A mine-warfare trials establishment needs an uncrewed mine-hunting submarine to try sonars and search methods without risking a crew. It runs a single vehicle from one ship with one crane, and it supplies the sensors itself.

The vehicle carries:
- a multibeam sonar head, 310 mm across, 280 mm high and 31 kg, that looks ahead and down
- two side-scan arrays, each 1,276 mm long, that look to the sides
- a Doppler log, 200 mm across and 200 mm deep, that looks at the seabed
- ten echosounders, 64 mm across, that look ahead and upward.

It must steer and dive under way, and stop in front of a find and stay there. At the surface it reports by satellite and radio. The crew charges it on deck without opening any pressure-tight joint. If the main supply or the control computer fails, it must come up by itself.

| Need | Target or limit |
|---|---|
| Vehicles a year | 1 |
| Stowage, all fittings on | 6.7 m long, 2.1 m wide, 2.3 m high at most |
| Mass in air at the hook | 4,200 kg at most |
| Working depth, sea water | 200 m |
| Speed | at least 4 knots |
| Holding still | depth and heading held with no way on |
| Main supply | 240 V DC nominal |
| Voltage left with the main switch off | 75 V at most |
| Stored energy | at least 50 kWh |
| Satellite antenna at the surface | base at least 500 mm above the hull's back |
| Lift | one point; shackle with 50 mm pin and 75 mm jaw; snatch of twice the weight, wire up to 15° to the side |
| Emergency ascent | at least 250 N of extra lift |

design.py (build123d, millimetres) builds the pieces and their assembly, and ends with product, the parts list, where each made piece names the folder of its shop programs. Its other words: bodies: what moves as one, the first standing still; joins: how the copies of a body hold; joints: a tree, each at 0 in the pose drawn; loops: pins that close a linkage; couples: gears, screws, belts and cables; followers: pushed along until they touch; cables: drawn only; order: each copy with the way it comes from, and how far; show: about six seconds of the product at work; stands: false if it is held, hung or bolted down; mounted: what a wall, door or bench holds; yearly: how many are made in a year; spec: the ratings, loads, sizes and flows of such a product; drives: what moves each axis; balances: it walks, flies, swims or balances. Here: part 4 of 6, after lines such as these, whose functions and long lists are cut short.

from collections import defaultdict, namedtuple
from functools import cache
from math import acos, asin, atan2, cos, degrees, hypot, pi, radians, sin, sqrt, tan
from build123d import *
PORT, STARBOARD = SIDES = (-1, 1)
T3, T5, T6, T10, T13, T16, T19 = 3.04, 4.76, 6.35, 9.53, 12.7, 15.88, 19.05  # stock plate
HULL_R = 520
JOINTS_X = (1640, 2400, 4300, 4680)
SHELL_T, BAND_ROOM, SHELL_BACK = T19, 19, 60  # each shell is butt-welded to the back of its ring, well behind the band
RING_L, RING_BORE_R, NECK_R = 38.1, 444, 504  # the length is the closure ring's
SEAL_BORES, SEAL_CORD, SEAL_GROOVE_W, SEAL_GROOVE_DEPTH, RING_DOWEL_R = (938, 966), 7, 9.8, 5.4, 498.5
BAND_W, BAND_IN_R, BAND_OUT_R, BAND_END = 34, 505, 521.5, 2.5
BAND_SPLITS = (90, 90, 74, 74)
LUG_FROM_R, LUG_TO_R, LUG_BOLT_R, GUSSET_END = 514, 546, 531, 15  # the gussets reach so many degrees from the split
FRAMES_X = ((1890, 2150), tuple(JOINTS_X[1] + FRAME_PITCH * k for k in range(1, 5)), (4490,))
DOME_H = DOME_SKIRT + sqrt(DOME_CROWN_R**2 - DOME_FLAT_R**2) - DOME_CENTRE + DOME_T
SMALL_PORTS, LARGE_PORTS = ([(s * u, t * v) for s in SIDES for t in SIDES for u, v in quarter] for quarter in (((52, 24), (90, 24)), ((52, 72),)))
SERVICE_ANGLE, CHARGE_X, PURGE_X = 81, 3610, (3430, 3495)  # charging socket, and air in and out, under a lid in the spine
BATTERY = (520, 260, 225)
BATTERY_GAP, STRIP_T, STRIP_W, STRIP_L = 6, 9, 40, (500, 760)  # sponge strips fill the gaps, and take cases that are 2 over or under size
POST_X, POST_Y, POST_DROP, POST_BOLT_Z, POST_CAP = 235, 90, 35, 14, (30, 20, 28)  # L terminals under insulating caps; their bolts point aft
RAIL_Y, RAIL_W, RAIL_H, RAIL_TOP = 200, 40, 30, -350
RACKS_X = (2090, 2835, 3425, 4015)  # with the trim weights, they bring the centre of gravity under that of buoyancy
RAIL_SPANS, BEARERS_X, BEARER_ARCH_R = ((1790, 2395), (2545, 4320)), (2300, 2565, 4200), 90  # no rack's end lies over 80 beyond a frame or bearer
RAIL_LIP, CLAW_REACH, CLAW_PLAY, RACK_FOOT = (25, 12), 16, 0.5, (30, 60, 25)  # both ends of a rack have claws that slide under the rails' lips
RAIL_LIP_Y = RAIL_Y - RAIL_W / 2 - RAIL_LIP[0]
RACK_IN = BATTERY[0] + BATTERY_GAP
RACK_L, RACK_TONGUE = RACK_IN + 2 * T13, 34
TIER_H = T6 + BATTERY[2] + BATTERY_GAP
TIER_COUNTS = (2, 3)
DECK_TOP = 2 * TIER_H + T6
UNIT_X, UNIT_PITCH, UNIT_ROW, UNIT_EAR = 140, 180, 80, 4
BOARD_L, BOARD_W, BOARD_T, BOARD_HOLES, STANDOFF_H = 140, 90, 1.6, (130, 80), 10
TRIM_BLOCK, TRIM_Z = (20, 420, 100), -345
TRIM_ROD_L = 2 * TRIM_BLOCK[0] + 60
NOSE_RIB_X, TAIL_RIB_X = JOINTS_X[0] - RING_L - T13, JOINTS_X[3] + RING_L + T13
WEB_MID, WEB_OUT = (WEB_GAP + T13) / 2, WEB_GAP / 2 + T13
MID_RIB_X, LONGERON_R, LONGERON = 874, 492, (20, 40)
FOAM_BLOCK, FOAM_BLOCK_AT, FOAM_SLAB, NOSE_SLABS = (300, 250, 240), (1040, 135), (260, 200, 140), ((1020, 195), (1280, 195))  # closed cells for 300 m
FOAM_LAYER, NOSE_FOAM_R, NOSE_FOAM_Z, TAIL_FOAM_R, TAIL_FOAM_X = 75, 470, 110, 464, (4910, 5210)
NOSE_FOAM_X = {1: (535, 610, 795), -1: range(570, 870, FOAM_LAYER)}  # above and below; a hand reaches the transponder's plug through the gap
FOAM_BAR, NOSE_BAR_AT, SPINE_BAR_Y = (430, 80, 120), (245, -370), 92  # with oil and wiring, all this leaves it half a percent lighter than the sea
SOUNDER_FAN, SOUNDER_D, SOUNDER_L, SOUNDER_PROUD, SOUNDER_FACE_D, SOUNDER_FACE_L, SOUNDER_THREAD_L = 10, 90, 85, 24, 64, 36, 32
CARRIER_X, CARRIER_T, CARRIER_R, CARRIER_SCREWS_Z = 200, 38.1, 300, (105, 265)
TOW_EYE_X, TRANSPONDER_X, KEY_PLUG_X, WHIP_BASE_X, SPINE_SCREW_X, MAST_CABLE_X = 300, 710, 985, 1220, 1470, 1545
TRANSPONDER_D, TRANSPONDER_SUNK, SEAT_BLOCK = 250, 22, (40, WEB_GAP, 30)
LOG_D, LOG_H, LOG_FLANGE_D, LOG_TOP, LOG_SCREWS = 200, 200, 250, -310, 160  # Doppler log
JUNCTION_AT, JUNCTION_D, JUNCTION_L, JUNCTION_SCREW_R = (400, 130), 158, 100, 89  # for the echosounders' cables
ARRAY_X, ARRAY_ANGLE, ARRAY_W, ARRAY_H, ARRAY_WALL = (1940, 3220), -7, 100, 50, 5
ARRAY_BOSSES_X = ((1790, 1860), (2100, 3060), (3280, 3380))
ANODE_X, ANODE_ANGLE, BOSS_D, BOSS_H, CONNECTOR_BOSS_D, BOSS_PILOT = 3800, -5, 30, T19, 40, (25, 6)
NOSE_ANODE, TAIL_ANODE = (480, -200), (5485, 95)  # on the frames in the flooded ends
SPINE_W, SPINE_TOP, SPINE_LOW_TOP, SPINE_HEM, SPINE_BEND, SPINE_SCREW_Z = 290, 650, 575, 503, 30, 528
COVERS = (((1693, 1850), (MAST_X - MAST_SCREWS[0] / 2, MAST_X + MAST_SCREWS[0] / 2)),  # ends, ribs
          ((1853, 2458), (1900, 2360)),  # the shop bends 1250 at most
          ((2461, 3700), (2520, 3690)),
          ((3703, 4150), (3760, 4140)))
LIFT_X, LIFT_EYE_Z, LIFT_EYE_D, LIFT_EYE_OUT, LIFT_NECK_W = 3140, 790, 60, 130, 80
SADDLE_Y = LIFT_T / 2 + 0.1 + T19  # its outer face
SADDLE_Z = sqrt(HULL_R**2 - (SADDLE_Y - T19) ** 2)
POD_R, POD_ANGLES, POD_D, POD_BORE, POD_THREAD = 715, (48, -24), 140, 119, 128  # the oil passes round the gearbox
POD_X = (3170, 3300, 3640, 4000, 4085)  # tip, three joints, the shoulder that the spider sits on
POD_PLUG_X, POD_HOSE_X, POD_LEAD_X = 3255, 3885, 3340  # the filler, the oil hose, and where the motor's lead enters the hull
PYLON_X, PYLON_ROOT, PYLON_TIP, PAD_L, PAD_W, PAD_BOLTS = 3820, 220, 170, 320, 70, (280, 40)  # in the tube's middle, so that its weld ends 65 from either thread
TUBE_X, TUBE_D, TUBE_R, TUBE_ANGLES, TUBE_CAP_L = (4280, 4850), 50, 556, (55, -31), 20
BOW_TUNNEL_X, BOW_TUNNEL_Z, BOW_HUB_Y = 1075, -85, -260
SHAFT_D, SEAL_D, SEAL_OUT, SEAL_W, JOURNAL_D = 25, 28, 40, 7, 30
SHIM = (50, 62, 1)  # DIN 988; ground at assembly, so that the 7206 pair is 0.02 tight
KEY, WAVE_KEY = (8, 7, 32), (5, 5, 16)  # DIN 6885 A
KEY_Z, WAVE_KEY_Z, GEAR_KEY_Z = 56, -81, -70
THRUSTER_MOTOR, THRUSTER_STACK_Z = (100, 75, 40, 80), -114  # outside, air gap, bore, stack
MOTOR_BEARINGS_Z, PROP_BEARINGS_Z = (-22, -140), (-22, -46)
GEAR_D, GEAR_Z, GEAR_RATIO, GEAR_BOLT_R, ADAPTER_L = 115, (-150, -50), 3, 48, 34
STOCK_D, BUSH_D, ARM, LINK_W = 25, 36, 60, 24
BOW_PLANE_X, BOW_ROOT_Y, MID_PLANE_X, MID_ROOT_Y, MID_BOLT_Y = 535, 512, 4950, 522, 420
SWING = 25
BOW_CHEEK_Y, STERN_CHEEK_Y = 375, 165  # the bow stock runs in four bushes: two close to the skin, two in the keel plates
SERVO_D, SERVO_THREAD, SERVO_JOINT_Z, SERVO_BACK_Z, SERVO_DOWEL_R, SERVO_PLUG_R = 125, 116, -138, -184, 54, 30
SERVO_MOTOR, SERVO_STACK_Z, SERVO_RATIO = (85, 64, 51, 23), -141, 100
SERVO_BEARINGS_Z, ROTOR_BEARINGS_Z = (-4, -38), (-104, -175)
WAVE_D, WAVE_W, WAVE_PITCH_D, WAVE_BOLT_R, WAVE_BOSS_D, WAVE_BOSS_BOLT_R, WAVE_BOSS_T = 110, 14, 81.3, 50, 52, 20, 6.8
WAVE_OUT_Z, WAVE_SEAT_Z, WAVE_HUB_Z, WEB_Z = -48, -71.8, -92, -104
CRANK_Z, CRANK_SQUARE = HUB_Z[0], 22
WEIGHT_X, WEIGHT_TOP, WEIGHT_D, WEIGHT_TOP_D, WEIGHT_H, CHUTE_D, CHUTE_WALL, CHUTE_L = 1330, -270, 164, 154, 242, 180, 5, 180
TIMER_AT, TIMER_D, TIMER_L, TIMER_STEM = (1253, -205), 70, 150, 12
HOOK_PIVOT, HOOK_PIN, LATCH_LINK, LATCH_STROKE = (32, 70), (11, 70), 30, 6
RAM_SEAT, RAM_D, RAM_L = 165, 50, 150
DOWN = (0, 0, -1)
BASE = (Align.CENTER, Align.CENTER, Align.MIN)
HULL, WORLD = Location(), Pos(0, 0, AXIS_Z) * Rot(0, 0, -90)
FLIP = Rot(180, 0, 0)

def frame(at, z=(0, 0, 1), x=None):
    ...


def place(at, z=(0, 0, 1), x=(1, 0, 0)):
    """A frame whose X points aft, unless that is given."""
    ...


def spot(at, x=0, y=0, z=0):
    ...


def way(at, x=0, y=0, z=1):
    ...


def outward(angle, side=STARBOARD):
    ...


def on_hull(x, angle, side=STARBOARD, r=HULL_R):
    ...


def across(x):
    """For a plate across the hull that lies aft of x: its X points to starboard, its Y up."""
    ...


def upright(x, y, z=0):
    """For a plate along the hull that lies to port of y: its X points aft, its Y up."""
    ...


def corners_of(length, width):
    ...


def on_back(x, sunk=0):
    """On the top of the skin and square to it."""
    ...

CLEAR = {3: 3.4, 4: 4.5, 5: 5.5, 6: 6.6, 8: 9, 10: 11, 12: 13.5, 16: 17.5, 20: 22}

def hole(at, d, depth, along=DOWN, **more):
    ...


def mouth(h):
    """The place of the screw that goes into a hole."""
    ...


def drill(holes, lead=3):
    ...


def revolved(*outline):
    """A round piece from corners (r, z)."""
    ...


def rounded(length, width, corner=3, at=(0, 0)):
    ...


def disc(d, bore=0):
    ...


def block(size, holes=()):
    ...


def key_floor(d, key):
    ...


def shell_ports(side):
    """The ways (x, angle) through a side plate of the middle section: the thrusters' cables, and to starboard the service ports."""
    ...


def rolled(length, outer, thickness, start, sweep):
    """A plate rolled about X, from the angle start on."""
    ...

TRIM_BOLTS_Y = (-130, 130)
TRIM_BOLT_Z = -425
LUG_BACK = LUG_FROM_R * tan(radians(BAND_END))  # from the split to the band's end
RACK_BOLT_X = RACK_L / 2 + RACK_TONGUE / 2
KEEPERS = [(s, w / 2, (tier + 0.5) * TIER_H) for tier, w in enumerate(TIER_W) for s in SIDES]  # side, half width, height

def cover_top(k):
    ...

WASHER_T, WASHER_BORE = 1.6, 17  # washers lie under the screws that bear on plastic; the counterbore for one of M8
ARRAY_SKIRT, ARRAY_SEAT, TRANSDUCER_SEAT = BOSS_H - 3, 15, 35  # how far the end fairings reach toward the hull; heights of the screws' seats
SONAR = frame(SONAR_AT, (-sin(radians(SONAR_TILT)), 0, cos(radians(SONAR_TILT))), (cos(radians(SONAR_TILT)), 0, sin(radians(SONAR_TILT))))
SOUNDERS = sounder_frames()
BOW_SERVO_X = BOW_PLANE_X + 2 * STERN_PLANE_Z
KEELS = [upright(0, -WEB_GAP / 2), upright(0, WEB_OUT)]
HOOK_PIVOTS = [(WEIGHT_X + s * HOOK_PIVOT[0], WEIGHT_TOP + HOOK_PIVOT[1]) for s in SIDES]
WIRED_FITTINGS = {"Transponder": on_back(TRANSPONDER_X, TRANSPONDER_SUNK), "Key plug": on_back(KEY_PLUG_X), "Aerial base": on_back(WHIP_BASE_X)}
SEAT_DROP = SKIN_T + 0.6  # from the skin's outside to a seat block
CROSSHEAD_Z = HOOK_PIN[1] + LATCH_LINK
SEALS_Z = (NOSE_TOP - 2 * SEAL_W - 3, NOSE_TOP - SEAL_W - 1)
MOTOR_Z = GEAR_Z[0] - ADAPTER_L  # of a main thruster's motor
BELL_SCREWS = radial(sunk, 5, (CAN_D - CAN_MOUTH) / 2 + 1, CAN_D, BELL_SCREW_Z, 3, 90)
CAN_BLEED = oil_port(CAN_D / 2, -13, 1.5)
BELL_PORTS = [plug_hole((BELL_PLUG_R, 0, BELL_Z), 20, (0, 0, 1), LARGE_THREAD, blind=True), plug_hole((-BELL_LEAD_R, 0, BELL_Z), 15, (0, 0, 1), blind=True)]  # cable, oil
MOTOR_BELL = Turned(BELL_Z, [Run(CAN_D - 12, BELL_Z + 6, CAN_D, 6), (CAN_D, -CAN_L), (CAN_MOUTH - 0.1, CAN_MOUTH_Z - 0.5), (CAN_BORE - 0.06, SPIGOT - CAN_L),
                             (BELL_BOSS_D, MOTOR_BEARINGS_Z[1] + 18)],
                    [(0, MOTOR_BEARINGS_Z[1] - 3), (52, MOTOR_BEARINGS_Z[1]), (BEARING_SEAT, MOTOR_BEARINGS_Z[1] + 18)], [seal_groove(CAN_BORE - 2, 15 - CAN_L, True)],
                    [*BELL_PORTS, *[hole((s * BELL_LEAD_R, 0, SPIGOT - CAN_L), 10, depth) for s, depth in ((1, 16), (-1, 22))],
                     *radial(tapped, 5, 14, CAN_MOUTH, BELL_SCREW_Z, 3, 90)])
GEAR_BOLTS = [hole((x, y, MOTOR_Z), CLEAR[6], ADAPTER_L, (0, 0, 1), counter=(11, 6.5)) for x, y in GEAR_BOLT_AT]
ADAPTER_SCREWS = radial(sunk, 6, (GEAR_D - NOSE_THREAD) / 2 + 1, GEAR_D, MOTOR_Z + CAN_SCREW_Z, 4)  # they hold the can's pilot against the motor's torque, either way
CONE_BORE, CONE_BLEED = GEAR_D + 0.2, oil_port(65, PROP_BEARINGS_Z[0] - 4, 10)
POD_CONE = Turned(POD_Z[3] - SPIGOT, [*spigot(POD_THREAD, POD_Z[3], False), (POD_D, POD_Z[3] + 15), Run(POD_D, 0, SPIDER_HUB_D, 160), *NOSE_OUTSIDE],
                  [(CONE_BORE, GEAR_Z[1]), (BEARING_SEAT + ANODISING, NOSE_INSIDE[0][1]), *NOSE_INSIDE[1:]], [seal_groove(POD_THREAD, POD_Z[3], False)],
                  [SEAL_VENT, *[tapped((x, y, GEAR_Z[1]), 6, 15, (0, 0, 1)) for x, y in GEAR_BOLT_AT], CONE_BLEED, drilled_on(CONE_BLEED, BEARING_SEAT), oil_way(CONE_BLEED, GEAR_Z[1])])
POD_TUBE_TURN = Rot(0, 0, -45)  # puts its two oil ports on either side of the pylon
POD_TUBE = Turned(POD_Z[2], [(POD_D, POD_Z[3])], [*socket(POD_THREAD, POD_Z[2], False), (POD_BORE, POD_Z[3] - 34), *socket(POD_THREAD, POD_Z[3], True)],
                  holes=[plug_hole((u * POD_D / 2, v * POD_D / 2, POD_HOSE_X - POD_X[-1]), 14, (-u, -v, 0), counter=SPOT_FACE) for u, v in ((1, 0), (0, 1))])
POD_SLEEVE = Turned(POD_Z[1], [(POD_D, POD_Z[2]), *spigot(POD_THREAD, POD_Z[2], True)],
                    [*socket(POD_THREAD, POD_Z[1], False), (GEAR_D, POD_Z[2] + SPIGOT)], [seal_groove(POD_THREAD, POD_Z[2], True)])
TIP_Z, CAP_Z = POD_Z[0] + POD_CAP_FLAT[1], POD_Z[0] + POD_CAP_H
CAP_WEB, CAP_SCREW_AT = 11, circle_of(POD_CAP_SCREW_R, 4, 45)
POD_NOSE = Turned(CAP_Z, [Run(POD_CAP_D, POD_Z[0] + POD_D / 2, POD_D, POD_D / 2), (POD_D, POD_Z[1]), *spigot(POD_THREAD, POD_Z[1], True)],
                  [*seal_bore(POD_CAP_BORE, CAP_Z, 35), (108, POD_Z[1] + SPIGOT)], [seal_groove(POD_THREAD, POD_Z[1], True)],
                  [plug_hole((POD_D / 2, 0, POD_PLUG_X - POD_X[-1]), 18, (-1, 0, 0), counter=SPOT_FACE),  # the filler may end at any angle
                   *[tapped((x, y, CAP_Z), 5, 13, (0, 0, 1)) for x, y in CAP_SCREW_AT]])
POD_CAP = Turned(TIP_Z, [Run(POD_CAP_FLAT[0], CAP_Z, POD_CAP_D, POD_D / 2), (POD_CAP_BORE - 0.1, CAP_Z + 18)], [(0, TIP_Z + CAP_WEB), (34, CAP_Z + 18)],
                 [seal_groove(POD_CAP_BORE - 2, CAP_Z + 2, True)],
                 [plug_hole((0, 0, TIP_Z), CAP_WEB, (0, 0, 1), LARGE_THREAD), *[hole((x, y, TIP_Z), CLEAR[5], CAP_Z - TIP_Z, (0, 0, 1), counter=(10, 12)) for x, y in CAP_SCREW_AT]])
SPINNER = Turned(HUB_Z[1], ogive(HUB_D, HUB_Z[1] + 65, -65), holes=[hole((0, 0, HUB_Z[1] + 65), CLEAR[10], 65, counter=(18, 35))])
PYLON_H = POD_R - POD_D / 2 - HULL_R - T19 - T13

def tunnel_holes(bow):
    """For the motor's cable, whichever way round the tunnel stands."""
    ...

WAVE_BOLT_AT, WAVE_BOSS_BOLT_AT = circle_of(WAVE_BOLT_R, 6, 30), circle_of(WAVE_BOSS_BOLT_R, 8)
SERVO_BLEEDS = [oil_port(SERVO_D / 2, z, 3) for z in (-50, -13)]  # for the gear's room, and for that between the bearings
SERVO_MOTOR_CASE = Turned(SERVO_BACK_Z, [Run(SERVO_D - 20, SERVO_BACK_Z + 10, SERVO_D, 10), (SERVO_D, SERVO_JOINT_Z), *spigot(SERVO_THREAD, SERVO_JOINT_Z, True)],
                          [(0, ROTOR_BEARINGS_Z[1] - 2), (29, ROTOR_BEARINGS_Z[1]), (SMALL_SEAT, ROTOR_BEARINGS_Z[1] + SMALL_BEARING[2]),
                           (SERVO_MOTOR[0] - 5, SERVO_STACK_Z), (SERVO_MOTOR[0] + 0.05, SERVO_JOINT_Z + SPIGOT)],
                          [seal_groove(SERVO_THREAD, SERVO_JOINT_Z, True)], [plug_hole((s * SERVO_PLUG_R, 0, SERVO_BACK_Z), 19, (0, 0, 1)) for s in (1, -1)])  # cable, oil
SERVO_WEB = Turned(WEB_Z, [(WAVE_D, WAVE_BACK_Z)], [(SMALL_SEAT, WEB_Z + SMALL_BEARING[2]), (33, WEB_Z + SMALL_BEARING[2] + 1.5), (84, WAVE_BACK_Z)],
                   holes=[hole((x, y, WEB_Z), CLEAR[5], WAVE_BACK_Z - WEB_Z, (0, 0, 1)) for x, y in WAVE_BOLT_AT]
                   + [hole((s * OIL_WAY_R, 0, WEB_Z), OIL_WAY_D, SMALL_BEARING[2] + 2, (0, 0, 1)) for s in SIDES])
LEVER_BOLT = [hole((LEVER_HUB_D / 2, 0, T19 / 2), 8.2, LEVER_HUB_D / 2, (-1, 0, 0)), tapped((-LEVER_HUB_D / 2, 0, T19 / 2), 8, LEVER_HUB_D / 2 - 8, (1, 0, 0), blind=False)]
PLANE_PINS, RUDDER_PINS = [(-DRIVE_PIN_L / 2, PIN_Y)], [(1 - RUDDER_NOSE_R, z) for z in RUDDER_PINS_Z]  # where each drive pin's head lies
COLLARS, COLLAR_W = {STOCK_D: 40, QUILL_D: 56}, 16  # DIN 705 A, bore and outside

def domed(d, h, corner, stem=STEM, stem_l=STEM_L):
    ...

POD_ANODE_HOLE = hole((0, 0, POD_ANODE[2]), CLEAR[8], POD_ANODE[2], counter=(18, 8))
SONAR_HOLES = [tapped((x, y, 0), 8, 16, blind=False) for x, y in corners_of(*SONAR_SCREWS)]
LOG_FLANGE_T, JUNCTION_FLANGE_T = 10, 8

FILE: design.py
@cache
def make_tube_cap():
    with BuildPart() as cap:
        add(revolved((0, 0), (TUBE_D / 2 - 0.75, 0), (TUBE_D / 2 - 0.75, -TUBE_CAP_L), (TUBE_D / 2 + 4, -TUBE_CAP_L), (TUBE_D / 2 + 4, 4), (0, 4)))
        fillet(cap.edges().group_by(Axis.Z)[-1], 4)
        drill([hole((0, 0, 4), 8, 4)])
    return cap.part


RAM_ROD_END = CROSSHEAD_Z + 22 - 10 - RAM_SEAT  # 10 deep in the crosshead


@cache
def make_ram_case():
    with BuildPart() as case:
        add(domed(RAM_D, RAM_L, 4, stem_l=SEAT_BLOCK[2] - 2))
        drill([hole((0, 0, -SEAT_BLOCK[2]), 8.2, 90, (0, 0, 1))])
    return case.part


@cache
def make_release_timer():
    return domed(TIMER_D, TIMER_L, 8, stem_l=TIMER_STEM)


@cache
def make_ram_rod():
    return revolved((0, RAM_ROD_END), (3, RAM_ROD_END), (3, RAM_ROD_END + 10), (4, RAM_ROD_END + 10), (4, 55), (0, 55))


@cache
def make_battery():
    length, width, height = BATTERY
    with BuildPart() as battery:
        Box(*BATTERY, align=BASE)
        chamfer(battery.edges().filter_by(Axis.Y).group_by(Axis.Z)[0], 6)
        with Locations((POST_X, 0, height - POST_DROP)):
            Box(length - 2 * POST_X, width, POST_DROP, align=BASE, mode=Mode.SUBTRACT)
            with GridLocations(0, 2 * POST_Y, 1, 2):
                Box(*POST_CAP, align=BASE)
    return battery.part


SOCKET_PITCH, SOCKET_H = 20, 12


def unit_sockets(size):
    count = int(size[0] // SOCKET_PITCH) - 1 if size[0] < UNIT_PITCH else 12
    return [SOCKET_PITCH * (k - (count - 1) / 2) for k in range(count)]


@cache
def make_unit(size, wired=True):
    """A box with an ear at each end, and on its top a row of keyed sockets or of air slots."""
    with BuildPart() as unit:
        Box(*size, align=BASE)
        extrude(rounded(size[0] + 36, size[1] - 10, 5), UNIT_EAR)
        with Locations(*[(x, 0, size[2]) for x in unit_sockets(size)]):
            if wired:
                Box(15, 20, SOCKET_H, align=BASE)
            else:
                Box(8, size[1] - 20, SOCKET_H, mode=Mode.SUBTRACT)
        drill([hole((s * (size[0] / 2 + 10), 0, UNIT_EAR), CLEAR[6], UNIT_EAR) for s in SIDES])
    return unit.part


@cache
def make_fan(size):
    with BuildPart() as fan:
        add(make_unit(size))
        with BuildSketch(Plane.YZ):
            with Locations((0, size[2] / 2)):
                add(disc(size[1] - 14, 50))
                Rectangle(size[1], 6, mode=Mode.SUBTRACT)
        extrude(amount=size[0] / 2, both=True, mode=Mode.SUBTRACT)
    return fan.part


@cache
def make_sponge_strip(length):
    return block((length, STRIP_W, STRIP_T))


@cache
def make_leak_probe():
    return rolled(30, HULL_R - SHELL_T, 8, 268.8, 2.4)

# ---------------------------------------------------------------- putting it together

AFT, UP, SIDEWAYS = Vector(1, 0, 0), Vector(0, 0, 1), Vector(0, 1, 0)
AT, BODIES = defaultdict(list), defaultdict(list, hull=[])
GROUPS, JOINS, JOINTS, LOOPS, COUPLES, DRIVES = [], [], [], [], [], []


def listed(v):
    return [round(c, 4) for c in v]


def world(p):
    return listed(spot(WORLD, *p))


def world_way(v):
    return listed(way(WORLD, *v))


def join(copy, **joins):
    # Glue on a screw, nut or stud is thread locker
    for kind, others in joins.items():
        JOINS.extend([copy, other, kind] for other in ([others] if isinstance(others, str) else others))

class Bench:
    """What is built in one place. Moves lead from a copy's place outward; if there is none, it comes along its own Z."""

    def __init__(self, name):
        self.name, self.steps = name, []

    def step(self, copies, moves):
        if len(moves) > 1:
            self.steps.append({"put": copies, "path": [world_way(move) for move in moves]})
        else:
            self.steps.append({"put": copies, "from": world_way(moves[0].normalized()), "travel": round(moves[0].length, 1)})

    def fit_unit(self, parts, at, *moves):
        """The parts of one bought unit, each with its body."""
        copies = []
        for piece, body in parts.items():
            AT[piece].append(WORLD * at)
            copies.append(f"{piece}-{len(AT[piece])}")
            BODIES[body].append(copies[-1])
        self.step(copies, moves or [way(at) * 150])
        return copies

    def fit(self, piece, at, *moves, body="hull", **joins):
        copy, = self.fit_unit({piece: body}, at, *moves)
        join(copy, **joins)
        return copy

    def take(self, other, *moves):
        GROUPS.append({"group": other.name, "steps": other.steps})
        self.step(["@" + other.name], moves)

    def bearing(self, size, at, move, shaft, body):
        inner, outer = self.fit_unit({f"{size} inner ring": body, f"{size} outer ring": "hull"}, at, move)
        join(inner, press=shaft)
        return outer

    def key(self, piece, shaft_at, d, key, z, body):
        self.fit(piece, shaft_at * Pos(key_floor(d, key), 0, z), way(shaft_at, 1, 0, 0) * 20, body=body)

    def seals(self, at, housing):
        """One lip faces the oil, the other the sea."""
        self.fit("Shaft seal", at * Pos(0, 0, SEALS_Z[0] + SEAL_W) * FLIP, way(at) * 60, press=housing)
        self.fit("Shaft seal", at * Pos(0, 0, SEALS_Z[1]), press=housing)

    def o_ring(self, piece, at, turned_piece, move):
        _, low, high = turned_piece.grooves[0]
        self.fit(piece, at * Pos(0, 0, (low + high) / 2), move)


def joint(kind, name, at, on="hull", **more):
    JOINTS.append({"name": name, "type": kind, "on": on, "moves": name, "at": world(at.position), "axis": world_way(way(at)), **more})


def loop(bodies, at):
    LOOPS.append({"between": bodies, "at": world(at.position), "axis": world_way(way(at))})


def side_name(side):
    return "port" if side == PORT else "starboard"


def about_axis(x, angle):
    return Pos(x, 0, 0) * Rot(angle, 0, 0)


def facing(x, ahead):
    """Across the hull, with Z pointing aft (1) or forward (-1)."""
    return place((x, 0, 0), (ahead, 0, 0), (0, ahead, 0))


# Pressure hull

UNIT_SIZES = {"Computer": (440, 150, 140), "Sonar processor": (440, 150, 120), "Side-scan transceiver": (160, 70, 90), "Motion unit": (160, 150, 140),
              "Radio": (160, 70, 60), "Network switch": (160, 70, 50), "Fuse": (440, 70, 60), "Contactor": (440, 70, 80),
              "24 V converter": (440, 70, 50), "48 V converter": (160, 70, 110), "Servo drive": (160, 70, 70), "Thruster drive": (160, 70, 120),
              "Isolator": (160, 70, 60), "Battery monitor": (160, 70, 50), "Reserve battery": (440, 70, 70), "Hydrogen sensor": (160, 70, 50),
              "Recombiner": (160, 70, 60), "Fuse block": (160, 70, 40), "Fan": (160, 130, 130)}
RACK_UNITS = ([("Computer", 0, -2), ("Sonar processor", 0, 2), ("Side-scan transceiver", -1, 0)],  # piece, place along the deck, row
              [("Computer", 0, -2), ("Motion unit", -1, 0), ("Radio", -1, 2), ("Network switch", 1, 2), ("Reserve battery", 0, 3), ("Fuse block", -1, -4), ("Hydrogen sensor", 1, 4)],
              [("Fuse", 0, -3), ("Contactor", 0, -1), ("24 V converter", 0, 1), ("48 V converter", 1, 3), ("Battery monitor", -1, 3), *[("Servo drive", -1, row) for row in (-2, 0, 2)],
               *[("Fuse block", 1, row) for row in (0, 2)]],
              [*[("Thruster drive", 1, row) for row in range(-3, 4)], *[("Fan", -1, row) for row in (-2, 0, 2)]])  # the fans blow the drives' 530 W onto the sea-cooled shell
ON_EVERY_RACK = [("Isolator", 1, -4), ("Recombiner", -1, 4)]
RACK_BOARDS = ("Ping board", "Safety board", None, None)
PROBES_X, PADS, RIBS = (1735, 2495, 4150), {}, {}


def battery_places(tier):
    count = TIER_COUNTS[tier]
    return [Pos(BATTERY_GAP / 2, (k - (count - 1) / 2) * BATTERY[1], tier * TIER_H + T6) for k in range(count)]


def build_rack(k):
    bench, at = Bench(f"rack {k + 1}"), place((RACKS_X[k], 0, RAIL_TOP))
    floor = bench.fit("Rack floor", at)
    ends = [bench.fit("Rack end", at * frame((x, 0, 0), AFT, SIDEWAYS), UP * 500, weld=floor) for x in (-RACK_L / 2, RACK_IN / 2)]
    roofs = [bench.fit("Rack shelf", at * Pos(0, 0, TIER_H), UP * 300, weld=ends), bench.fit("Rack deck", at * Pos(0, 0, 2 * TIER_H), weld=ends)]
    for s in SIDES:
        bench.fit("Rack foot", at * Pos((RACK_L + RACK_FOOT[0]) / 2, s * RAIL_Y, T6), AFT * 100, weld=[floor, ends[1]])
    for tier, strip in enumerate(("Short sponge strip", "Long sponge strip")):
        bench.fit(strip, at * frame((0, 0, (tier + 1) * TIER_H), DOWN, SIDEWAYS), SIDEWAYS * 900, glue=roofs[tier])
        bench.fit(strip, at * frame((-RACK_IN / 2, 0, (tier + 0.5) * TIER_H), AFT, SIDEWAYS), SIDEWAYS * 900, glue=ends[0])
        for stands in battery_places(tier):
            bench.fit("Battery", at * stands, SIDEWAYS * 900)
    for n, (side, half, z) in enumerate(KEEPERS):
        keeper, padded = at * frame((0, side * half, z), SIDEWAYS * side, AFT), Bench(f"rack {k + 1}, keeper {n + 1}")
        padded.fit("Short sponge strip", keeper * FLIP, glue=padded.fit("Keeper", keeper))
        bench.take(padded, way(keeper) * 150)
        for s in SIDES:
            bench.fit("Cap screw M6x20", keeper * Pos(s * (RACK_L - T13) / 2, 0, T6))
    for piece, along, row in RACK_UNITS[k] + ON_EVERY_RACK:
        unit = at * Pos(along * UNIT_X, row * UNIT_ROW, DECK_TOP)
        bench.fit(piece, unit, UP * 200)
        for s in SIDES:
            bench.fit("Cap screw M6x10", unit * Pos(s * (UNIT_SIZES[piece][0] / 2 + 10), 0, UNIT_EAR), UP * 200)
    if RACK_BOARDS[k]:
        board = at * Pos(UNIT_X, 0, DECK_TOP + STANDOFF_H)
        for x, y in corners_of(*BOARD_HOLES):
            bench.fit("Standoff", board * Pos(x, y, -STANDOFF_H), UP * 200)
        bench.fit(RACK_BOARDS[k], board, UP * 200)
        for x, y in corners_of(*BOARD_HOLES):
            bench.fit("Board screw", board * Pos(x, y, BOARD_T), UP * 200)
    return bench


def on_boss(x, angle, side):
    """Its X points forward."""
    return on_hull(x, angle, side, HULL_R + BOSS_H) * Rot(0, 0, 180)


def build_section(k):
    bench, (start, end) = Bench(("fore", "middle", "aft")[k] + " section"), JOINTS_X[k:k + 2]
    thirds = [(piece, 0) for piece in ("Keel shell", "Port shell", "Starboard shell")] if k == 1 else [("Aft shell" if k else "Fore shell", a) for a in (0, -120, 120)]
    keel = bench.fit(thirds[0][0], about_axis(start + SHELL_BACK, 0))
    shells = {}
    for side, (piece, angle) in zip(SIDES, thirds[1:]):
        shells[side] = bench.fit(piece, about_axis(start + SHELL_BACK, angle), outward(30, side) * 600, weld=[keel, *shells.values()])
    drum = [keel, *shells.values()]  # its long seams are finished before the frames slide in over them
    frames = [bench.fit("Hull frame", across(x - T19 / 2), AFT * (end - x), weld=drum) for x in FRAMES_X[k]]
    rings = [bench.fit("Socket ring", facing(start, 1), AFT * -200, weld=drum), bench.fit("Socket ring" if k == 2 else "Spigot ring", facing(end, -1), AFT * 200, weld=drum)]
    frames += [bench.fit("Rail bearer", across(x - T13 / 2), UP * 400, AFT * (end - x + 50), weld=keel) for x in BEARERS_X if start < x < end]
    for s in SIDES if k < 2 else ():
        track, size, middle = Bench(f"{bench.name}, {side_name(s)} rail"), ("Short", "Long")[k], sum(RAIL_SPANS[k]) / 2
        rail = track.fit(size + " rail", place((middle, s * RAIL_Y, RAIL_TOP - RAIL_H)), weld=frames)
        track.fit(size + " rail lip", place((middle, s * (RAIL_LIP_Y + RAIL_LIP[0] / 2), RAIL_TOP - RAIL_LIP[1])), weld=rail)  # stitched, and dressed flush on top
        bench.take(track, UP * 100, AFT * (end - start))
    for cover_k, (_, ribs) in enumerate(COVERS):
        for x in (x for x in ribs if start < x < end):
            RIBS[x] = bench.fit("Spine rib" if cover_top(cover_k) == SPINE_TOP else "Low rib", across(x - T13 / 2), UP * 200,
                                weld=rings[1] if x > end - SHELL_BACK else list(shells.values()))
    for side in SIDES:
        for x, angle in [(x, ARRAY_ANGLE) for pair in ARRAY_BOSSES_X for x in pair] + [(ANODE_X, ANODE_ANGLE)]:
            if start < x < end:
                bench.fit("Hull boss", on_hull(x, angle, side), weld=shells[side])
        for angle in POD_ANGLES if k == 1 else ():
            PADS[angle, side] = bench.fit("Thruster pad", on_hull(PYLON_X, angle, side), weld=shells[side])
        for x, angle in shell_ports(side) if k == 1 else ():
            bench.fit("Connector boss", on_hull(x, angle, side), weld=shells[side])
        if k == 1:
            saddle = bench.fit("Saddle", upright(LIFT_X, side * (SADDLE_Y - T19 / 2) + T19 / 2, SADDLE_Z), UP * 200, weld=shells[side])
            bench.fit("Saddle gusset", facing(FRAMES_X[1][1] - side * T19 / 2, side), UP * 200, weld=[saddle, shells[side]])
    for side in SIDES if k == 1 else ():
        for x, angle in shell_ports(side):
            bench.fit({POD_LEAD_X: "Elbow connector", CHARGE_X: "Large connector"}.get(x, "Purge valve"), on_boss(x, angle, side))
    for x in (x for x in PROBES_X if start < x < end):
        bench.fit("Leak probe", Pos(x, 0, 0), UP * 300, AFT * (end - x + 50), glue=keel)
    for rack_k, x in enumerate(RACKS_X):
        if start < x < end:
            bench.take(build_rack(rack_k), AFT * (end - x + 350))
            for s in SIDES:
                bench.fit("Cap screw M10x50", place((x + RACK_BOLT_X, s * RAIL_Y, RAIL_TOP + T6 + RACK_FOOT[2])), UP * 200, AFT * (end - x))
    if k == 2:
        x = FRAMES_X[2][0]
        for s in SIDES:
            bench.fit("Trim weight", place((x + s * (T19 + TRIM_BLOCK[0]) / 2, 0, TRIM_Z - TRIM_BLOCK[2])), UP * 200, AFT * s * 400)
        for y in TRIM_BOLTS_Y:
            bench.fit("Trim rod", place((x + TRIM_ROD_L / 2, y, TRIM_BOLT_Z), AFT, SIDEWAYS), AFT * 400)
            for s in SIDES:
                bench.fit("Nut M16", place((x + s * (T19 / 2 + TRIM_BLOCK[0]), y, TRIM_BOLT_Z), AFT * s, SIDEWAYS))
    for at, ring in zip([facing(start, 1)] + [facing(end, -1)] * (k == 2), rings):
        bench.fit("Dowel 6x20", at * Pos(0, RING_DOWEL_R, -10), way(at) * -100, press=ring)
        for name in ("Inner hull O-ring", "Outer hull O-ring"):
            bench.fit(name, at * Pos(0, 0, SEAL_GROOVE_DEPTH / 2), way(at) * -100)
    return bench


PLATE_TOP = RING_L + DOME_H + T19
AFT_PORTS = {"stern planes": (-72, 52), "rudder": (72, 52), "modem": (-24, 90), "port tunnel": (-72, -52), "starboard tunnel": (72, -52), "depth": (24, 90), "overdepth": (24, -90)}
AFT_FITTINGS = {AFT_PORTS["modem"]: "Connector", AFT_PORTS["depth"]: "Depth sensor", AFT_PORTS["overdepth"]: "Depth sensor", (24, 52): "Relief valve"}  # in the small ports


def build_closure(ahead):
    bench, at = Bench("aft closure" if ahead > 0 else "fore closure"), facing(JOINTS_X[-1 if ahead > 0 else 0], ahead)
    ring = bench.fit("Closure ring", at)
    dome = bench.fit("Dome", at * Pos(0, 0, RING_L), weld=ring)
    bench.fit("Connector plate", at * Pos(0, 0, RING_L + DOME_H) * Rot(0, 0, 90 if ahead > 0 else 0), weld=dome)
    for u, v in SMALL_PORTS + LARGE_PORTS:
        y, z = (v, u) if ahead > 0 else (u, v)
        bench.fit("Large connector" if (u, v) in LARGE_PORTS else "Connector" if ahead < 0 else AFT_FITTINGS.get((y, z), "Screw plug"), at * Pos(y, z, PLATE_TOP))
    return bench


def fit_band(vehicle, k):
    x = JOINTS_X[k]
    halves = [about_axis(x, BAND_SPLITS[k] + turn) for turn in (0, 180)]
    for n, at in enumerate(halves):
        bench = Bench(f"band at {x}, half {n + 1}")
        half = bench.fit("Band", at)
        for s in SIDES:
            ear = bench.fit("Band lug" if s > 0 else "Tapped lug", at * frame((0, s * LUG_BOLT_R, LUG_BACK - T19), UP, AFT * s), way(at, 0, s, 0) * 100, weld=half)
            for edge in SIDES:
                bench.fit("Lug gusset", at * frame((edge * (BAND_W - T6) / 2 - s * T6 / 2, 0, 0), AFT * s, SIDEWAYS * s), AFT * edge * 50, weld=[half, ear])
        for side, angle in ((side, angle) for side in SIDES for angle in TUBE_ANGLES if k > 1):
            out = outward(angle, side)
            if out.dot(way(at)) > 0:
                bench.fit("Tube clamp", place(Vector(x - T19 / 2, 0, 0) + out * TUBE_R, AFT, out.cross(AFT)), out * 100, weld=half)
        vehicle.take(bench, way(at) * 700)
    for at in halves:
        vehicle.fit("Cap screw M12x45", at * Pos(0, LUG_BOLT_R, LUG_BACK), way(at) * 65)


# Thrusters

MOTOR_TORQUE, MOTOR_PEAK = 12, 30
MAIN_RPM, BOW_RPM, AFT_RPM = 1200, 700, 1500  # the most at which the rated torque turns each propeller


def build_motor(name, at, in_pod=False):
    """The thrusters' motor; its rotor is the body of that name. In a pod its oil ports stay open. Gives the bench, the can, and stator and rotor."""
    z, armature, bench = way(at), Bench(name + " armature"), Bench(name + " can")
    shaft = armature.fit("Motor shaft", at, body=name)
    rotor = armature.fit("Thruster rotor", at * Pos(0, 0, THRUSTER_STACK_Z), z * -150, body=name, glue=shaft)
    front, back = (armature.bearing("6206", at * Pos(0, 0, seat), z * move, shaft, name) for seat, move in zip(MOTOR_BEARINGS_Z, (150, -50)))
    can = bench.fit("Motor can", at, glue=front)
    stator = bench.fit("Thruster stator", at * Pos(0, 0, THRUSTER_STACK_Z), z * -150, glue=can)
    bench.take(armature, z * -260)
    bench.seals(at, can)
    bell = Bench(name + " bell")
    bell.fit("Motor bell", at, glue=back)
    bell.o_ring("Motor O-ring", at, MOTOR_BELL, z * 60)
    for piece, h in zip(("Large connector",) if in_pod else ("Large connector", "Small compensator"), BELL_PORTS):
        bell.fit(piece, at * mouth(h))
    bench.take(bell, z * -60)
    for h in BELL_SCREWS:
        bench.fit("Bell screw", at * mouth(h))
    if not in_pod:
        bench.fit("Screw plug", at * mouth(CAN_BLEED))
    joint("hinge", name, at)
    return bench, can, [stator, rotor]


def fit_propeller(bench, piece, at, body, housing, room=200, spinner="Spinner"):
    bench.fit("Ring nut", at * Pos(0, 0, T19), way(at) * room, glue=housing)
    bench.key("Key 8x32", at, SHAFT_D, KEY, KEY_Z, body)
    bench.fit(piece, at, way(at) * room, body=body)
    bench.fit(spinner, at, way(at) * room, body=body)
    bench.fit("Cap screw M10x50", at * mouth(SPINNER.holes[0]), way(at) * room, body=body, glue=BODIES[body][0])


def fit_tunnel_thruster(bench, name, at, piece, rpm):
    motor, can, pair = build_motor(name, at)
    bench.take(motor, way(at) * -1000)
    fit_propeller(bench, piece, at, name, can, 550)
    DRIVES.append({"joint": name, "by": pair, "rated": MOTOR_TORQUE, "peak": MOTOR_PEAK, "speed": 6 * rpm})


def pod_place(angle, side):
    return place(Vector(POD_X[-1], 0, 0) + outward(angle, side) * POD_R, AFT, -outward(angle, side))


def pod_tip(angle, side):
    """The connector's seat; its X points at the hull."""
    return pod_place(angle, side) * Pos(0, 0, TIP_Z) * FLIP


def duct_place(k, side):
    """Its X points along the brace."""
    here, there = (pod_place(POD_ANGLES[n], side).position for n in (k, 1 - k))
    return frame(here, AFT, there - here)


def hose_port(k, side):
    """The pod's two oil ports, the one nearer its compensator first."""
    toward = outward(TUBE_ANGLES[k], side) * TUBE_R
    return sorted((pod_place(POD_ANGLES[k], side) * POD_TUBE_TURN * mouth(h) for h in POD_TUBE.holes), key=lambda at: (at.position - toward).length)


def fit_pod(vehicle, k, side):
    name, angle = f"{('upper', 'lower')[k]} {side_name(side)} propeller", POD_ANGLES[k]
    at, pad, out = pod_place(angle, side), on_hull(PYLON_X, angle, side, HULL_R + T19), outward(angle, side)
    spindle, bench, body, duct = (Bench(name + part) for part in (" spindle", " pod", " pylon", " duct"))
    shaft = spindle.fit("Propeller shaft", at, body=name)
    races = [spindle.bearing("7206", at * Pos(0, 0, seat), AFT * move, shaft, name) for seat, move in zip(PROP_BEARINGS_Z, (150, -80))]
    spindle.key("Key 8x32", at, SHAFT_D, KEY, GEAR_KEY_Z, name)
    cone = bench.fit("Pod cone", at, glue=races)
    bench.o_ring("Pod O-ring", at, POD_CONE, AFT * -60)
    bench.take(spindle, AFT * -220)
    bench.seals(at, cone)
    bench.fit("Shim", at * Pos(0, 0, PROP_BEARINGS_Z[1] - SHIM[2]), AFT * -100)
    _, sun, carrier = bench.fit_unit({"Gearbox case": "hull", "Gearbox sun": name + " motor", "Gearbox carrier": name}, at, AFT * -100)
    bench.fit("Motor adapter", at, AFT * -50)
    for h in GEAR_BOLTS:
        bench.fit("Cap screw M6x140", at * mouth(h))
    motor, can, pair = build_motor(name + " motor", at * Pos(0, 0, MOTOR_Z), in_pod=True)
    motor.key("Key 8x32", at * Pos(0, 0, MOTOR_Z), SHAFT_D, KEY, KEY_Z, name + " motor")
    bench.take(motor, AFT * -100)
    for h in ADAPTER_SCREWS:
        bench.fit("Adapter screw", at * mouth(h), glue=can)
    foot = body.fit("Pylon foot", pad)
    pylon = body.fit("Pylon", pad * Pos(0, T19 / 2, T13) * Rot(90, 0, 0), out * 100, weld=foot)
    body.fit("Pod tube", at * POD_TUBE_TURN, out * 100, weld=pylon, glue=cone)  # thread locker; the brace between the ducts also stops the cone turning
    bench.take(body, AFT * -350)
    for piece, shape in (("Pod sleeve", POD_SLEEVE), ("Pod nose", POD_NOSE)):
        part = Bench(f"{name} {piece.lower()}")
        part.fit(piece, at)
        part.o_ring("Pod O-ring", at, shape, AFT * 60)
        bench.take(part, AFT * -100)
    for piece, port in zip(("Screw plug", "Hose fitting", "Screw plug"), [at * mouth(POD_NOSE.holes[0]), *hose_port(k, side)]):
        bench.fit(piece, port, way(port) * 30, AFT * -1200)
    bench.fit("Screw plug", at * mouth(CONE_BLEED))
    # The lead is plugged onto the motor before the sleeve goes on. Sleeve and nose turn round it; its free end is drawn out at the tip and plugged onto the cap.
    cap = Bench(name + " cap")
    cap.fit("Pod cap", at)
    cap.o_ring("Cap O-ring", at, POD_CAP, AFT * 60)
    cap.fit("Elbow connector", pod_tip(angle, side))
    cap.fit("Lead plug", at * Pos(0, 0, TIP_Z + CAP_WEB))
    bench.take(cap, AFT * -100)
    for h in POD_CAP.holes[1:]:
        bench.fit("Cap screw M5x16", at * mouth(h))
    hidden = 1 if way(pad, 0, 1, 0).Z * angle > 0 else -1  # the pylon's side toward the middle plane
    anode = pad * frame((0, hidden * T19 / 2, T13 + PYLON_H / 2), SIDEWAYS * hidden, AFT)
    bench.fit("Pod anode", anode)
    bench.fit("Cap screw M8x20", anode * mouth(POD_ANODE_HOLE))
    ring = duct.fit("Duct", duct_place(k, side))
    duct.fit("Spider", duct_place(k, side), AFT * 200, weld=ring)
    bench.take(duct, AFT * 200)
    fit_propeller(bench, "Right propeller" if side == STARBOARD else "Left propeller", at, name, cone, spinner="Hub anode")
    vehicle.take(bench, out * 400)
    for x, y in corners_of(*PAD_BOLTS):
        vehicle.fit("Bolt M12x30", pad * Pos(x, y, T13), out * 35, way(pad, 0, y / abs(y), 0) * 120, out * 400, glue=PADS[angle, side])
    joint("hinge", name, at)
    COUPLES.append({"follows": name + " motor", "drive": name, "ratio": GEAR_RATIO, "between": [sun, carrier], "unit": True})
    DRIVES.append({"joint": name, "by": pair, "rated": 35, "peak": 85, "speed": 6 * MAIN_RPM})


# Servos, planes and rudder

def fit_servo(holder, name, at, turn, swing, *moves):
    """A servo with its crank, which is turned so far about Z. Gives the crank's place."""
    z, out, motor = way(at), at * Rot(0, 0, turn), name + " rotor"
    output, rotor, case, bench = (Bench(name + part) for part in (" output", " armature", " motor case", " servo"))
    spindle = output.fit("Output shaft", out, body=name)
    races = [output.bearing(size, at * Pos(0, 0, seat), z * 120, spindle, name) for size, seat in zip(("6206", "NA4906"), SERVO_BEARINGS_Z[::-1])]
    housing = bench.fit("Gear case", at, glue=races)
    bench.take(output, z * -220)
    bench.seals(at, housing)
    flexspline = bench.fit("Flexspline", out, z * -120, body=name)
    for x, y in WAVE_BOSS_BOLT_AT:
        bench.fit("Cap screw M8x16", out * Pos(x, y, WAVE_OUT_Z - WAVE_BOSS_T) * FLIP, body=name, glue=spindle)
    bench.fit("Circular spline", at, z * -120)
    shaft = rotor.fit("Rotor shaft", at, body=motor)
    magnets = rotor.fit("Servo rotor", at * Pos(0, 0, SERVO_STACK_Z), z * -80, body=motor, glue=shaft)
    rotor.fit("Encoder ring", at, z * -50, body=motor, glue=shaft)
    front, back = (rotor.bearing("6003", at * Pos(0, 0, seat), z * move, shaft, motor) for seat, move in zip(ROTOR_BEARINGS_Z, (50, -50)))
    rotor.fit("Servo web", at, z * 50, glue=front)
    rotor.key("Key 5x16", at, 14, WAVE_KEY, WAVE_KEY_Z, motor)
    generator = rotor.fit("Wave generator", at, z * 50, body=motor, glue=shaft)
    bench.take(rotor, z * -100)
    for h in SERVO_WEB.holes[:len(WAVE_BOLT_AT)]:
        bench.fit("Cap screw M5x40", at * mouth(h))
    cup = case.fit("Servo motor case", at, glue=back)
    case.fit("Encoder reader", at, z * 100, glue=cup)
    stator = case.fit("Servo stator", at * Pos(0, 0, SERVO_STACK_Z), z * 100, glue=cup)
    case.o_ring("Servo O-ring", at, SERVO_MOTOR_CASE, z * 60)
    for piece, h in zip(("Connector", "Small compensator"), SERVO_MOTOR_CASE.holes):
        case.fit(piece, at * mouth(h))
    bench.take(case, z * -100)
    for h in SERVO_BLEEDS:
        bench.fit("Screw plug", at * mouth(h))
    bench.fit("Dowel 6x20", at * Pos(SERVO_DOWEL_R, 0, -10), press=housing)
    holder.take(bench, *moves)
    holder.fit("Ring nut", at * Pos(0, 0, T13), z * 45, glue=housing)
    crank = out * Pos(0, 0, CRANK_Z)
    holder.fit("Crank", crank, z * 25, body=name)
    holder.fit("Crank washer", crank * Pos(0, 0, T19), z * 15, body=name)
    holder.fit("Cap screw M10x20", crank * Pos(0, 0, T19 + 2.5), body=name, glue=spindle)
    joint("hinge", name, at, range=swing)
    joint("hinge", motor, at)
    COUPLES.append({"follows": motor, "drive": name, "ratio": -SERVO_RATIO, "between": [generator, flexspline], "unit": True})
    DRIVES.append({"joint": name, "by": [stator, magnets], "rated": 137, "peak": 200, "speed": 90})  # the drive limits the peak to what the linkage bears
    return crank


def fit_link(bench, piece, name, crank, levers):
    """The link from a servo's crank to the levers, given as {body: place}."""
    pins = {body: at * Pos(0, ARM, T19) for body, at in {name: crank, **levers}.items()}
    first, last = (list(pins.values())[k].position for k in (1 if len(levers) > 1 else 0, -1))
    bench.fit(piece, frame(first, way(crank), last - first) * Pos(0, 0, 0.25), way(crank) * 15, body=name + " link")
    joint("hinge", name + " link", pins[name], on=name)
    for body, pin in pins.items():
        bench.fit("Shoulder screw", pin, body=body, glue=arm_of(body))
        if body != name:
            joint("hinge", body, levers[body])
            loop([name + " link", body], pin)


def arm_of(body):
    return next(copy for copy in BODIES[body] if copy.startswith(("Crank-", "Lever-", "Quill lever-")))


def bolt_lever(bench, lever, body, room=150):
    bench.fit("Cap screw M8x50", lever * mouth(LEVER_BOLT[0]), way(lever, 1, 0, 0) * room, body=body, glue=arm_of(body))


def lock_collar(bench, at, collar, body, room=150, d=STOCK_D):
    """The collar and the lever keep a stock from sliding through its bushes."""
    bench.fit("Collar screw", at * frame((d / 2 + 8, 0, COLLAR_W / 2), AFT), way(at, 1, 0, 0) * room, body=body, glue=collar)


def fit_foil(bench, piece, at, pins, holder, body, tip=None):
    """At the servo's peak torque the drive pins press on the plastic with 13 MPa at most."""
    bench.fit(piece, at, way(at, 0, 1, 0) * 550, body=body)
    for x, y in pins:
        bench.fit("Drive pin", at * frame((x, y, 0), -AFT), body=body, glue=holder)
    if tip:
        bench.fit("Tip buffer", at * frame((0, tip, 0), SIDEWAYS), body=body)


def fit_planes(bench, piece, x, y, z, tilt, span, holder, body):
    for side in SIDES:
        chord = Vector(cos(radians(tilt)), 0, sin(radians(tilt)))
        fit_foil(bench, piece, place((x, side * y, z), chord.cross(SIDEWAYS * side), chord), PLANE_PINS, holder, body, span)


def fit_foam(bench, piece, layers, out, along, web):
    normal = out.cross(along)
    for x in layers:
        bench.fit(piece, frame((x + FOAM_LAYER * (normal.X < 0), 0, 0), normal, out), out * 600, glue=web)


def fit_anode(bench, at):
    bench.fit("Anode", at, way(at) * 600)
    bench.fit("Cap screw M8x30", at * Pos(0, 0, ARRAY_SEAT), way(at) * 600)


# Nose

BOW_TUNNEL = upright(BOW_TUNNEL_X, 0, BOW_TUNNEL_Z)
BOW_MOTOR = place((BOW_TUNNEL_X, BOW_HUB_Y, BOW_TUNNEL_Z), -SIDEWAYS, UP)
BOW_SERVO = place((BOW_SERVO_X, BOW_CHEEK_Y, 0), SIDEWAYS)
RAM, LOG, JUNCTION = place((WEIGHT_X, 0, WEIGHT_TOP + RAM_SEAT)), place((BOW_TUNNEL_X, 0, LOG_TOP)), upright(JUNCTION_AT[0], 0, JUNCTION_AT[1])
WEIGHT, UNDER_SEAT = place((WEIGHT_X, 0, WEIGHT_TOP)), Pos(0, 0, -SEAT_BLOCK[2])
TIMER = place((TIMER_AT[0], WEB_OUT, TIMER_AT[1]), SIDEWAYS)


def fit_latch(holder):
    bench, at = Bench("latch"), upright(WEIGHT_X, 0, WEIGHT_TOP)
    crosshead = bench.fit("Crosshead", at * Pos(0, CROSSHEAD_Z, -T10 / 2), body="release")
    for s, name in zip(SIDES, ("fore hook", "aft hook")):
        hand = at * Rot(0, 90 - 90 * s, 0)
        low, high = (hand * Pos(HOOK_PIN[0], z, 0) for z in (HOOK_PIN[1], CROSSHEAD_Z))
        arm = Bench(name)
        hook = arm.fit("Hook", hand * Pos(0, 0, -T10 / 2), body=name)
        arm.fit("Dowel 6x24", low * Pos(0, 0, -12), body=name, press=hook)
        bench.fit("Dowel 6x24", high * Pos(0, 0, -12), body="release", press=crosshead)
        joint("hinge", name, hand * Pos(*HOOK_PIVOT, 0))
        for side in SIDES:
            link_name = f"{name} {('near', 'far')[side > 0]} link"
            bench.fit("Latch link", low * Pos(0, 0, side * (T10 / 2 + T6 / 2 + 0.3) - T6 / 2), way(hand) * side * 40, body=link_name)
            joint("hinge", link_name, high, on="release")
            loop([link_name, name], low)
            if side < 0:
                bench.take(arm, way(hand) * 40)
    bench.fit("Weight stud", WEIGHT, SIDEWAYS * 60, body="weight")
    holder.take(bench, UP * -400)
    for x, z in HOOK_PIVOTS:
        holder.fit("Dowel 8x50", upright(x, 25, z), press=["Keel plate-1", "Keel plate-2"])
    pair = holder.fit_unit({"Latch ram": "hull", "Latch ram rod": "release"}, RAM, UP * 60, SIDEWAYS * 600)
    joint("slide", "release", RAM * FLIP, range=[0, LATCH_STROKE])
    DRIVES.append({"joint": "release", "by": pair, "rated": 1500, "peak": 1500, "speed": 6})

def build_nose():
    bench = Bench("nose frame")
    rib = bench.fit("End rib", across(NOSE_RIB_X))
    keels = [bench.fit("Keel plate", at, AFT * -200, weld=rib) for at in KEELS]
    for x in (TOW_EYE_X, KEY_PLUG_X, WHIP_BASE_X, SPINE_SCREW_X, TRANSPONDER_X):
        at = on_back(x, TRANSPONDER_SUNK if x == TRANSPONDER_X else SEAT_DROP) * UNDER_SEAT
        bench.fit("Spine block" if x == SPINE_SCREW_X else "Seat block", at, weld=keels)
    bench.fit("Seat block", RAM * UNDER_SEAT, UP * -500, weld=keels)
    bench.fit("Sonar bracket", SONAR, way(SONAR) * -500, weld=keels)
    bench.fit("Log plate", LOG, UP * -300, weld=keels)
    chute = bench.fit("Chute", WEIGHT, UP * -300, weld=keels)
    tunnel_copy = bench.fit("Bow tunnel", BOW_TUNNEL, SIDEWAYS * 1100, weld=keels)
    bench.fit("Spider", BOW_MOTOR, way(BOW_MOTOR) * 300, weld=tunnel_copy)
    bearers = []
    for side, keel in zip(SIDES, keels):
        half = bench.fit("Half rib", across(MID_RIB_X) * Rot(0, 0, 90 - 90 * side), SIDEWAYS * side * 550, weld=keel)
        for angle in (-45, 45):
            bench.fit("Longeron", on_hull((MID_RIB_X + T13 + NOSE_RIB_X) / 2, angle, side, LONGERON_R - LONGERON[1] / 2), weld=[half, rib])
        cheek = bench.fit("Bow cheek", upright(0, side * (BOW_CHEEK_Y + T13 / 2) + T13 / 2), SIDEWAYS * side * 300, weld=half)
        bearers += [(side, WEB_OUT, keel), (side, BOW_CHEEK_Y + T13, cheek)]
    for side, y, bearer in bearers:
        bench.fit("Bush", place((BOW_PLANE_X, side * y, 0), SIDEWAYS * side), SIDEWAYS * side * 100, snap=bearer)
    fit_tunnel_thruster(bench, "bow tunnel", BOW_MOTOR, "Right propeller", BOW_RPM)
    bench.fit("Tunnel grommet", BOW_TUNNEL * mouth(tunnel_holes(True)[0]), UP * 600, snap=tunnel_copy)
    crank = fit_servo(bench, "bow planes", BOW_SERVO, 180, [-SWING, SWING], SIDEWAYS * -58, UP * 700)
    lever = Pos(BOW_PLANE_X - BOW_SERVO_X, 0, 0) * crank
    bench.fit("Bow stock", place((BOW_PLANE_X, 0, 0), SIDEWAYS), SIDEWAYS * 1300, body="bow stock")
    bench.fit("Lever", lever, SIDEWAYS * 400, body="bow stock")
    bolt_lever(bench, lever, "bow stock", 400)
    at = place((BOW_PLANE_X, -BOW_CHEEK_Y - CRANK_Z, 0), -SIDEWAYS, -AFT)
    lock_collar(bench, at, bench.fit("Collar", at, SIDEWAYS * -400, body="bow stock"), "bow stock", 400)
    fit_link(bench, "Plane link", "bow planes", crank, {"bow stock": lever})
    fit_latch(bench)
    bench.fit("Chute guide", WEIGHT, UP * -300, glue=chute)
    bench.fit("Release timer", TIMER, SIDEWAYS * 600, glue=keels[1])
    bench.fit("Doppler log", LOG, UP * -300)
    for x, y in corners_of(LOG_SCREWS, LOG_SCREWS):
        bench.fit("Cap screw M8x20", LOG * Pos(x, y, -LOG_FLANGE_T) * FLIP, UP * -300)
    bench.fit("Forward sonar", SONAR, way(SONAR) * -500)
    for h in SONAR_HOLES:
        bench.fit("Cap screw M8x20", SONAR * Pos(0, 0, T10) * mouth(h), way(SONAR) * 400)
    bench.fit("Junction box", JUNCTION, way(JUNCTION) * 600)
    for s in SIDES:
        bench.fit("Cap screw M6x20", JUNCTION * Pos(0, s * JUNCTION_SCREW_R, WEB_OUT + JUNCTION_FLANGE_T), way(JUNCTION) * 600)
    bench.fit("Sounder carrier", across(CARRIER_X), AFT * -300)
    for side, keel in zip(SIDES, keels):
        for z in CARRIER_SCREWS_Z:
            at = place((CARRIER_X, side * WEB_MID, z), -AFT, UP)
            bench.fit("Washer M6", at, AFT * -300)
            bench.fit("Cap screw M6x50", at * Pos(0, 0, WASHER_T), AFT * -300)
        fit_anode(bench, place((NOSE_ANODE[0], side * WEB_OUT, NOSE_ANODE[1]), SIDEWAYS * side))
        for up, layers in NOSE_FOAM_X.items():
            fit_foam(bench, "Nose foam", layers, SIDEWAYS * side, UP * up, keel)
        at = place((MID_RIB_X + T13 + FOAM_BAR[0] / 2, side * NOSE_BAR_AT[0], NOSE_BAR_AT[1]))
        bench.fit("Foam bar", at, UP * -300, glue=f"Half rib-{SIDES.index(side) + 1}")
        foam = bench.fit("Foam block", place((FOAM_BLOCK_AT[0], side * (WEB_OUT + FOAM_BLOCK[1] / 2), FOAM_BLOCK_AT[1])), UP * 400, glue=keel)
        for x, z in NOSE_SLABS:
            foam = bench.fit("Foam slab", place((x, side * (WEB_OUT + FOAM_BLOCK[1]), z), SIDEWAYS * side), SIDEWAYS * side * 300, glue=foam)
    for face, length in SOUNDERS:  # all leads are laid while the nose is open; the sounders' run through these hollow rods
        rod = bench.fit(f"Sounder rod {length}", face * Pos(0, 0, SOUNDER_THREAD_L - SOUNDER_L), way(face) * 300, glue="Sounder carrier-1")
        bench.fit("Thin nut", face * Pos(0, 0, -SOUNDER_L) * FLIP, way(face) * 150, glue=rod)  # the socket's stop
    for piece, at in WIRED_FITTINGS.items():  # the skin's halves close round their stems
        bench.fit(piece, at)
    return bench
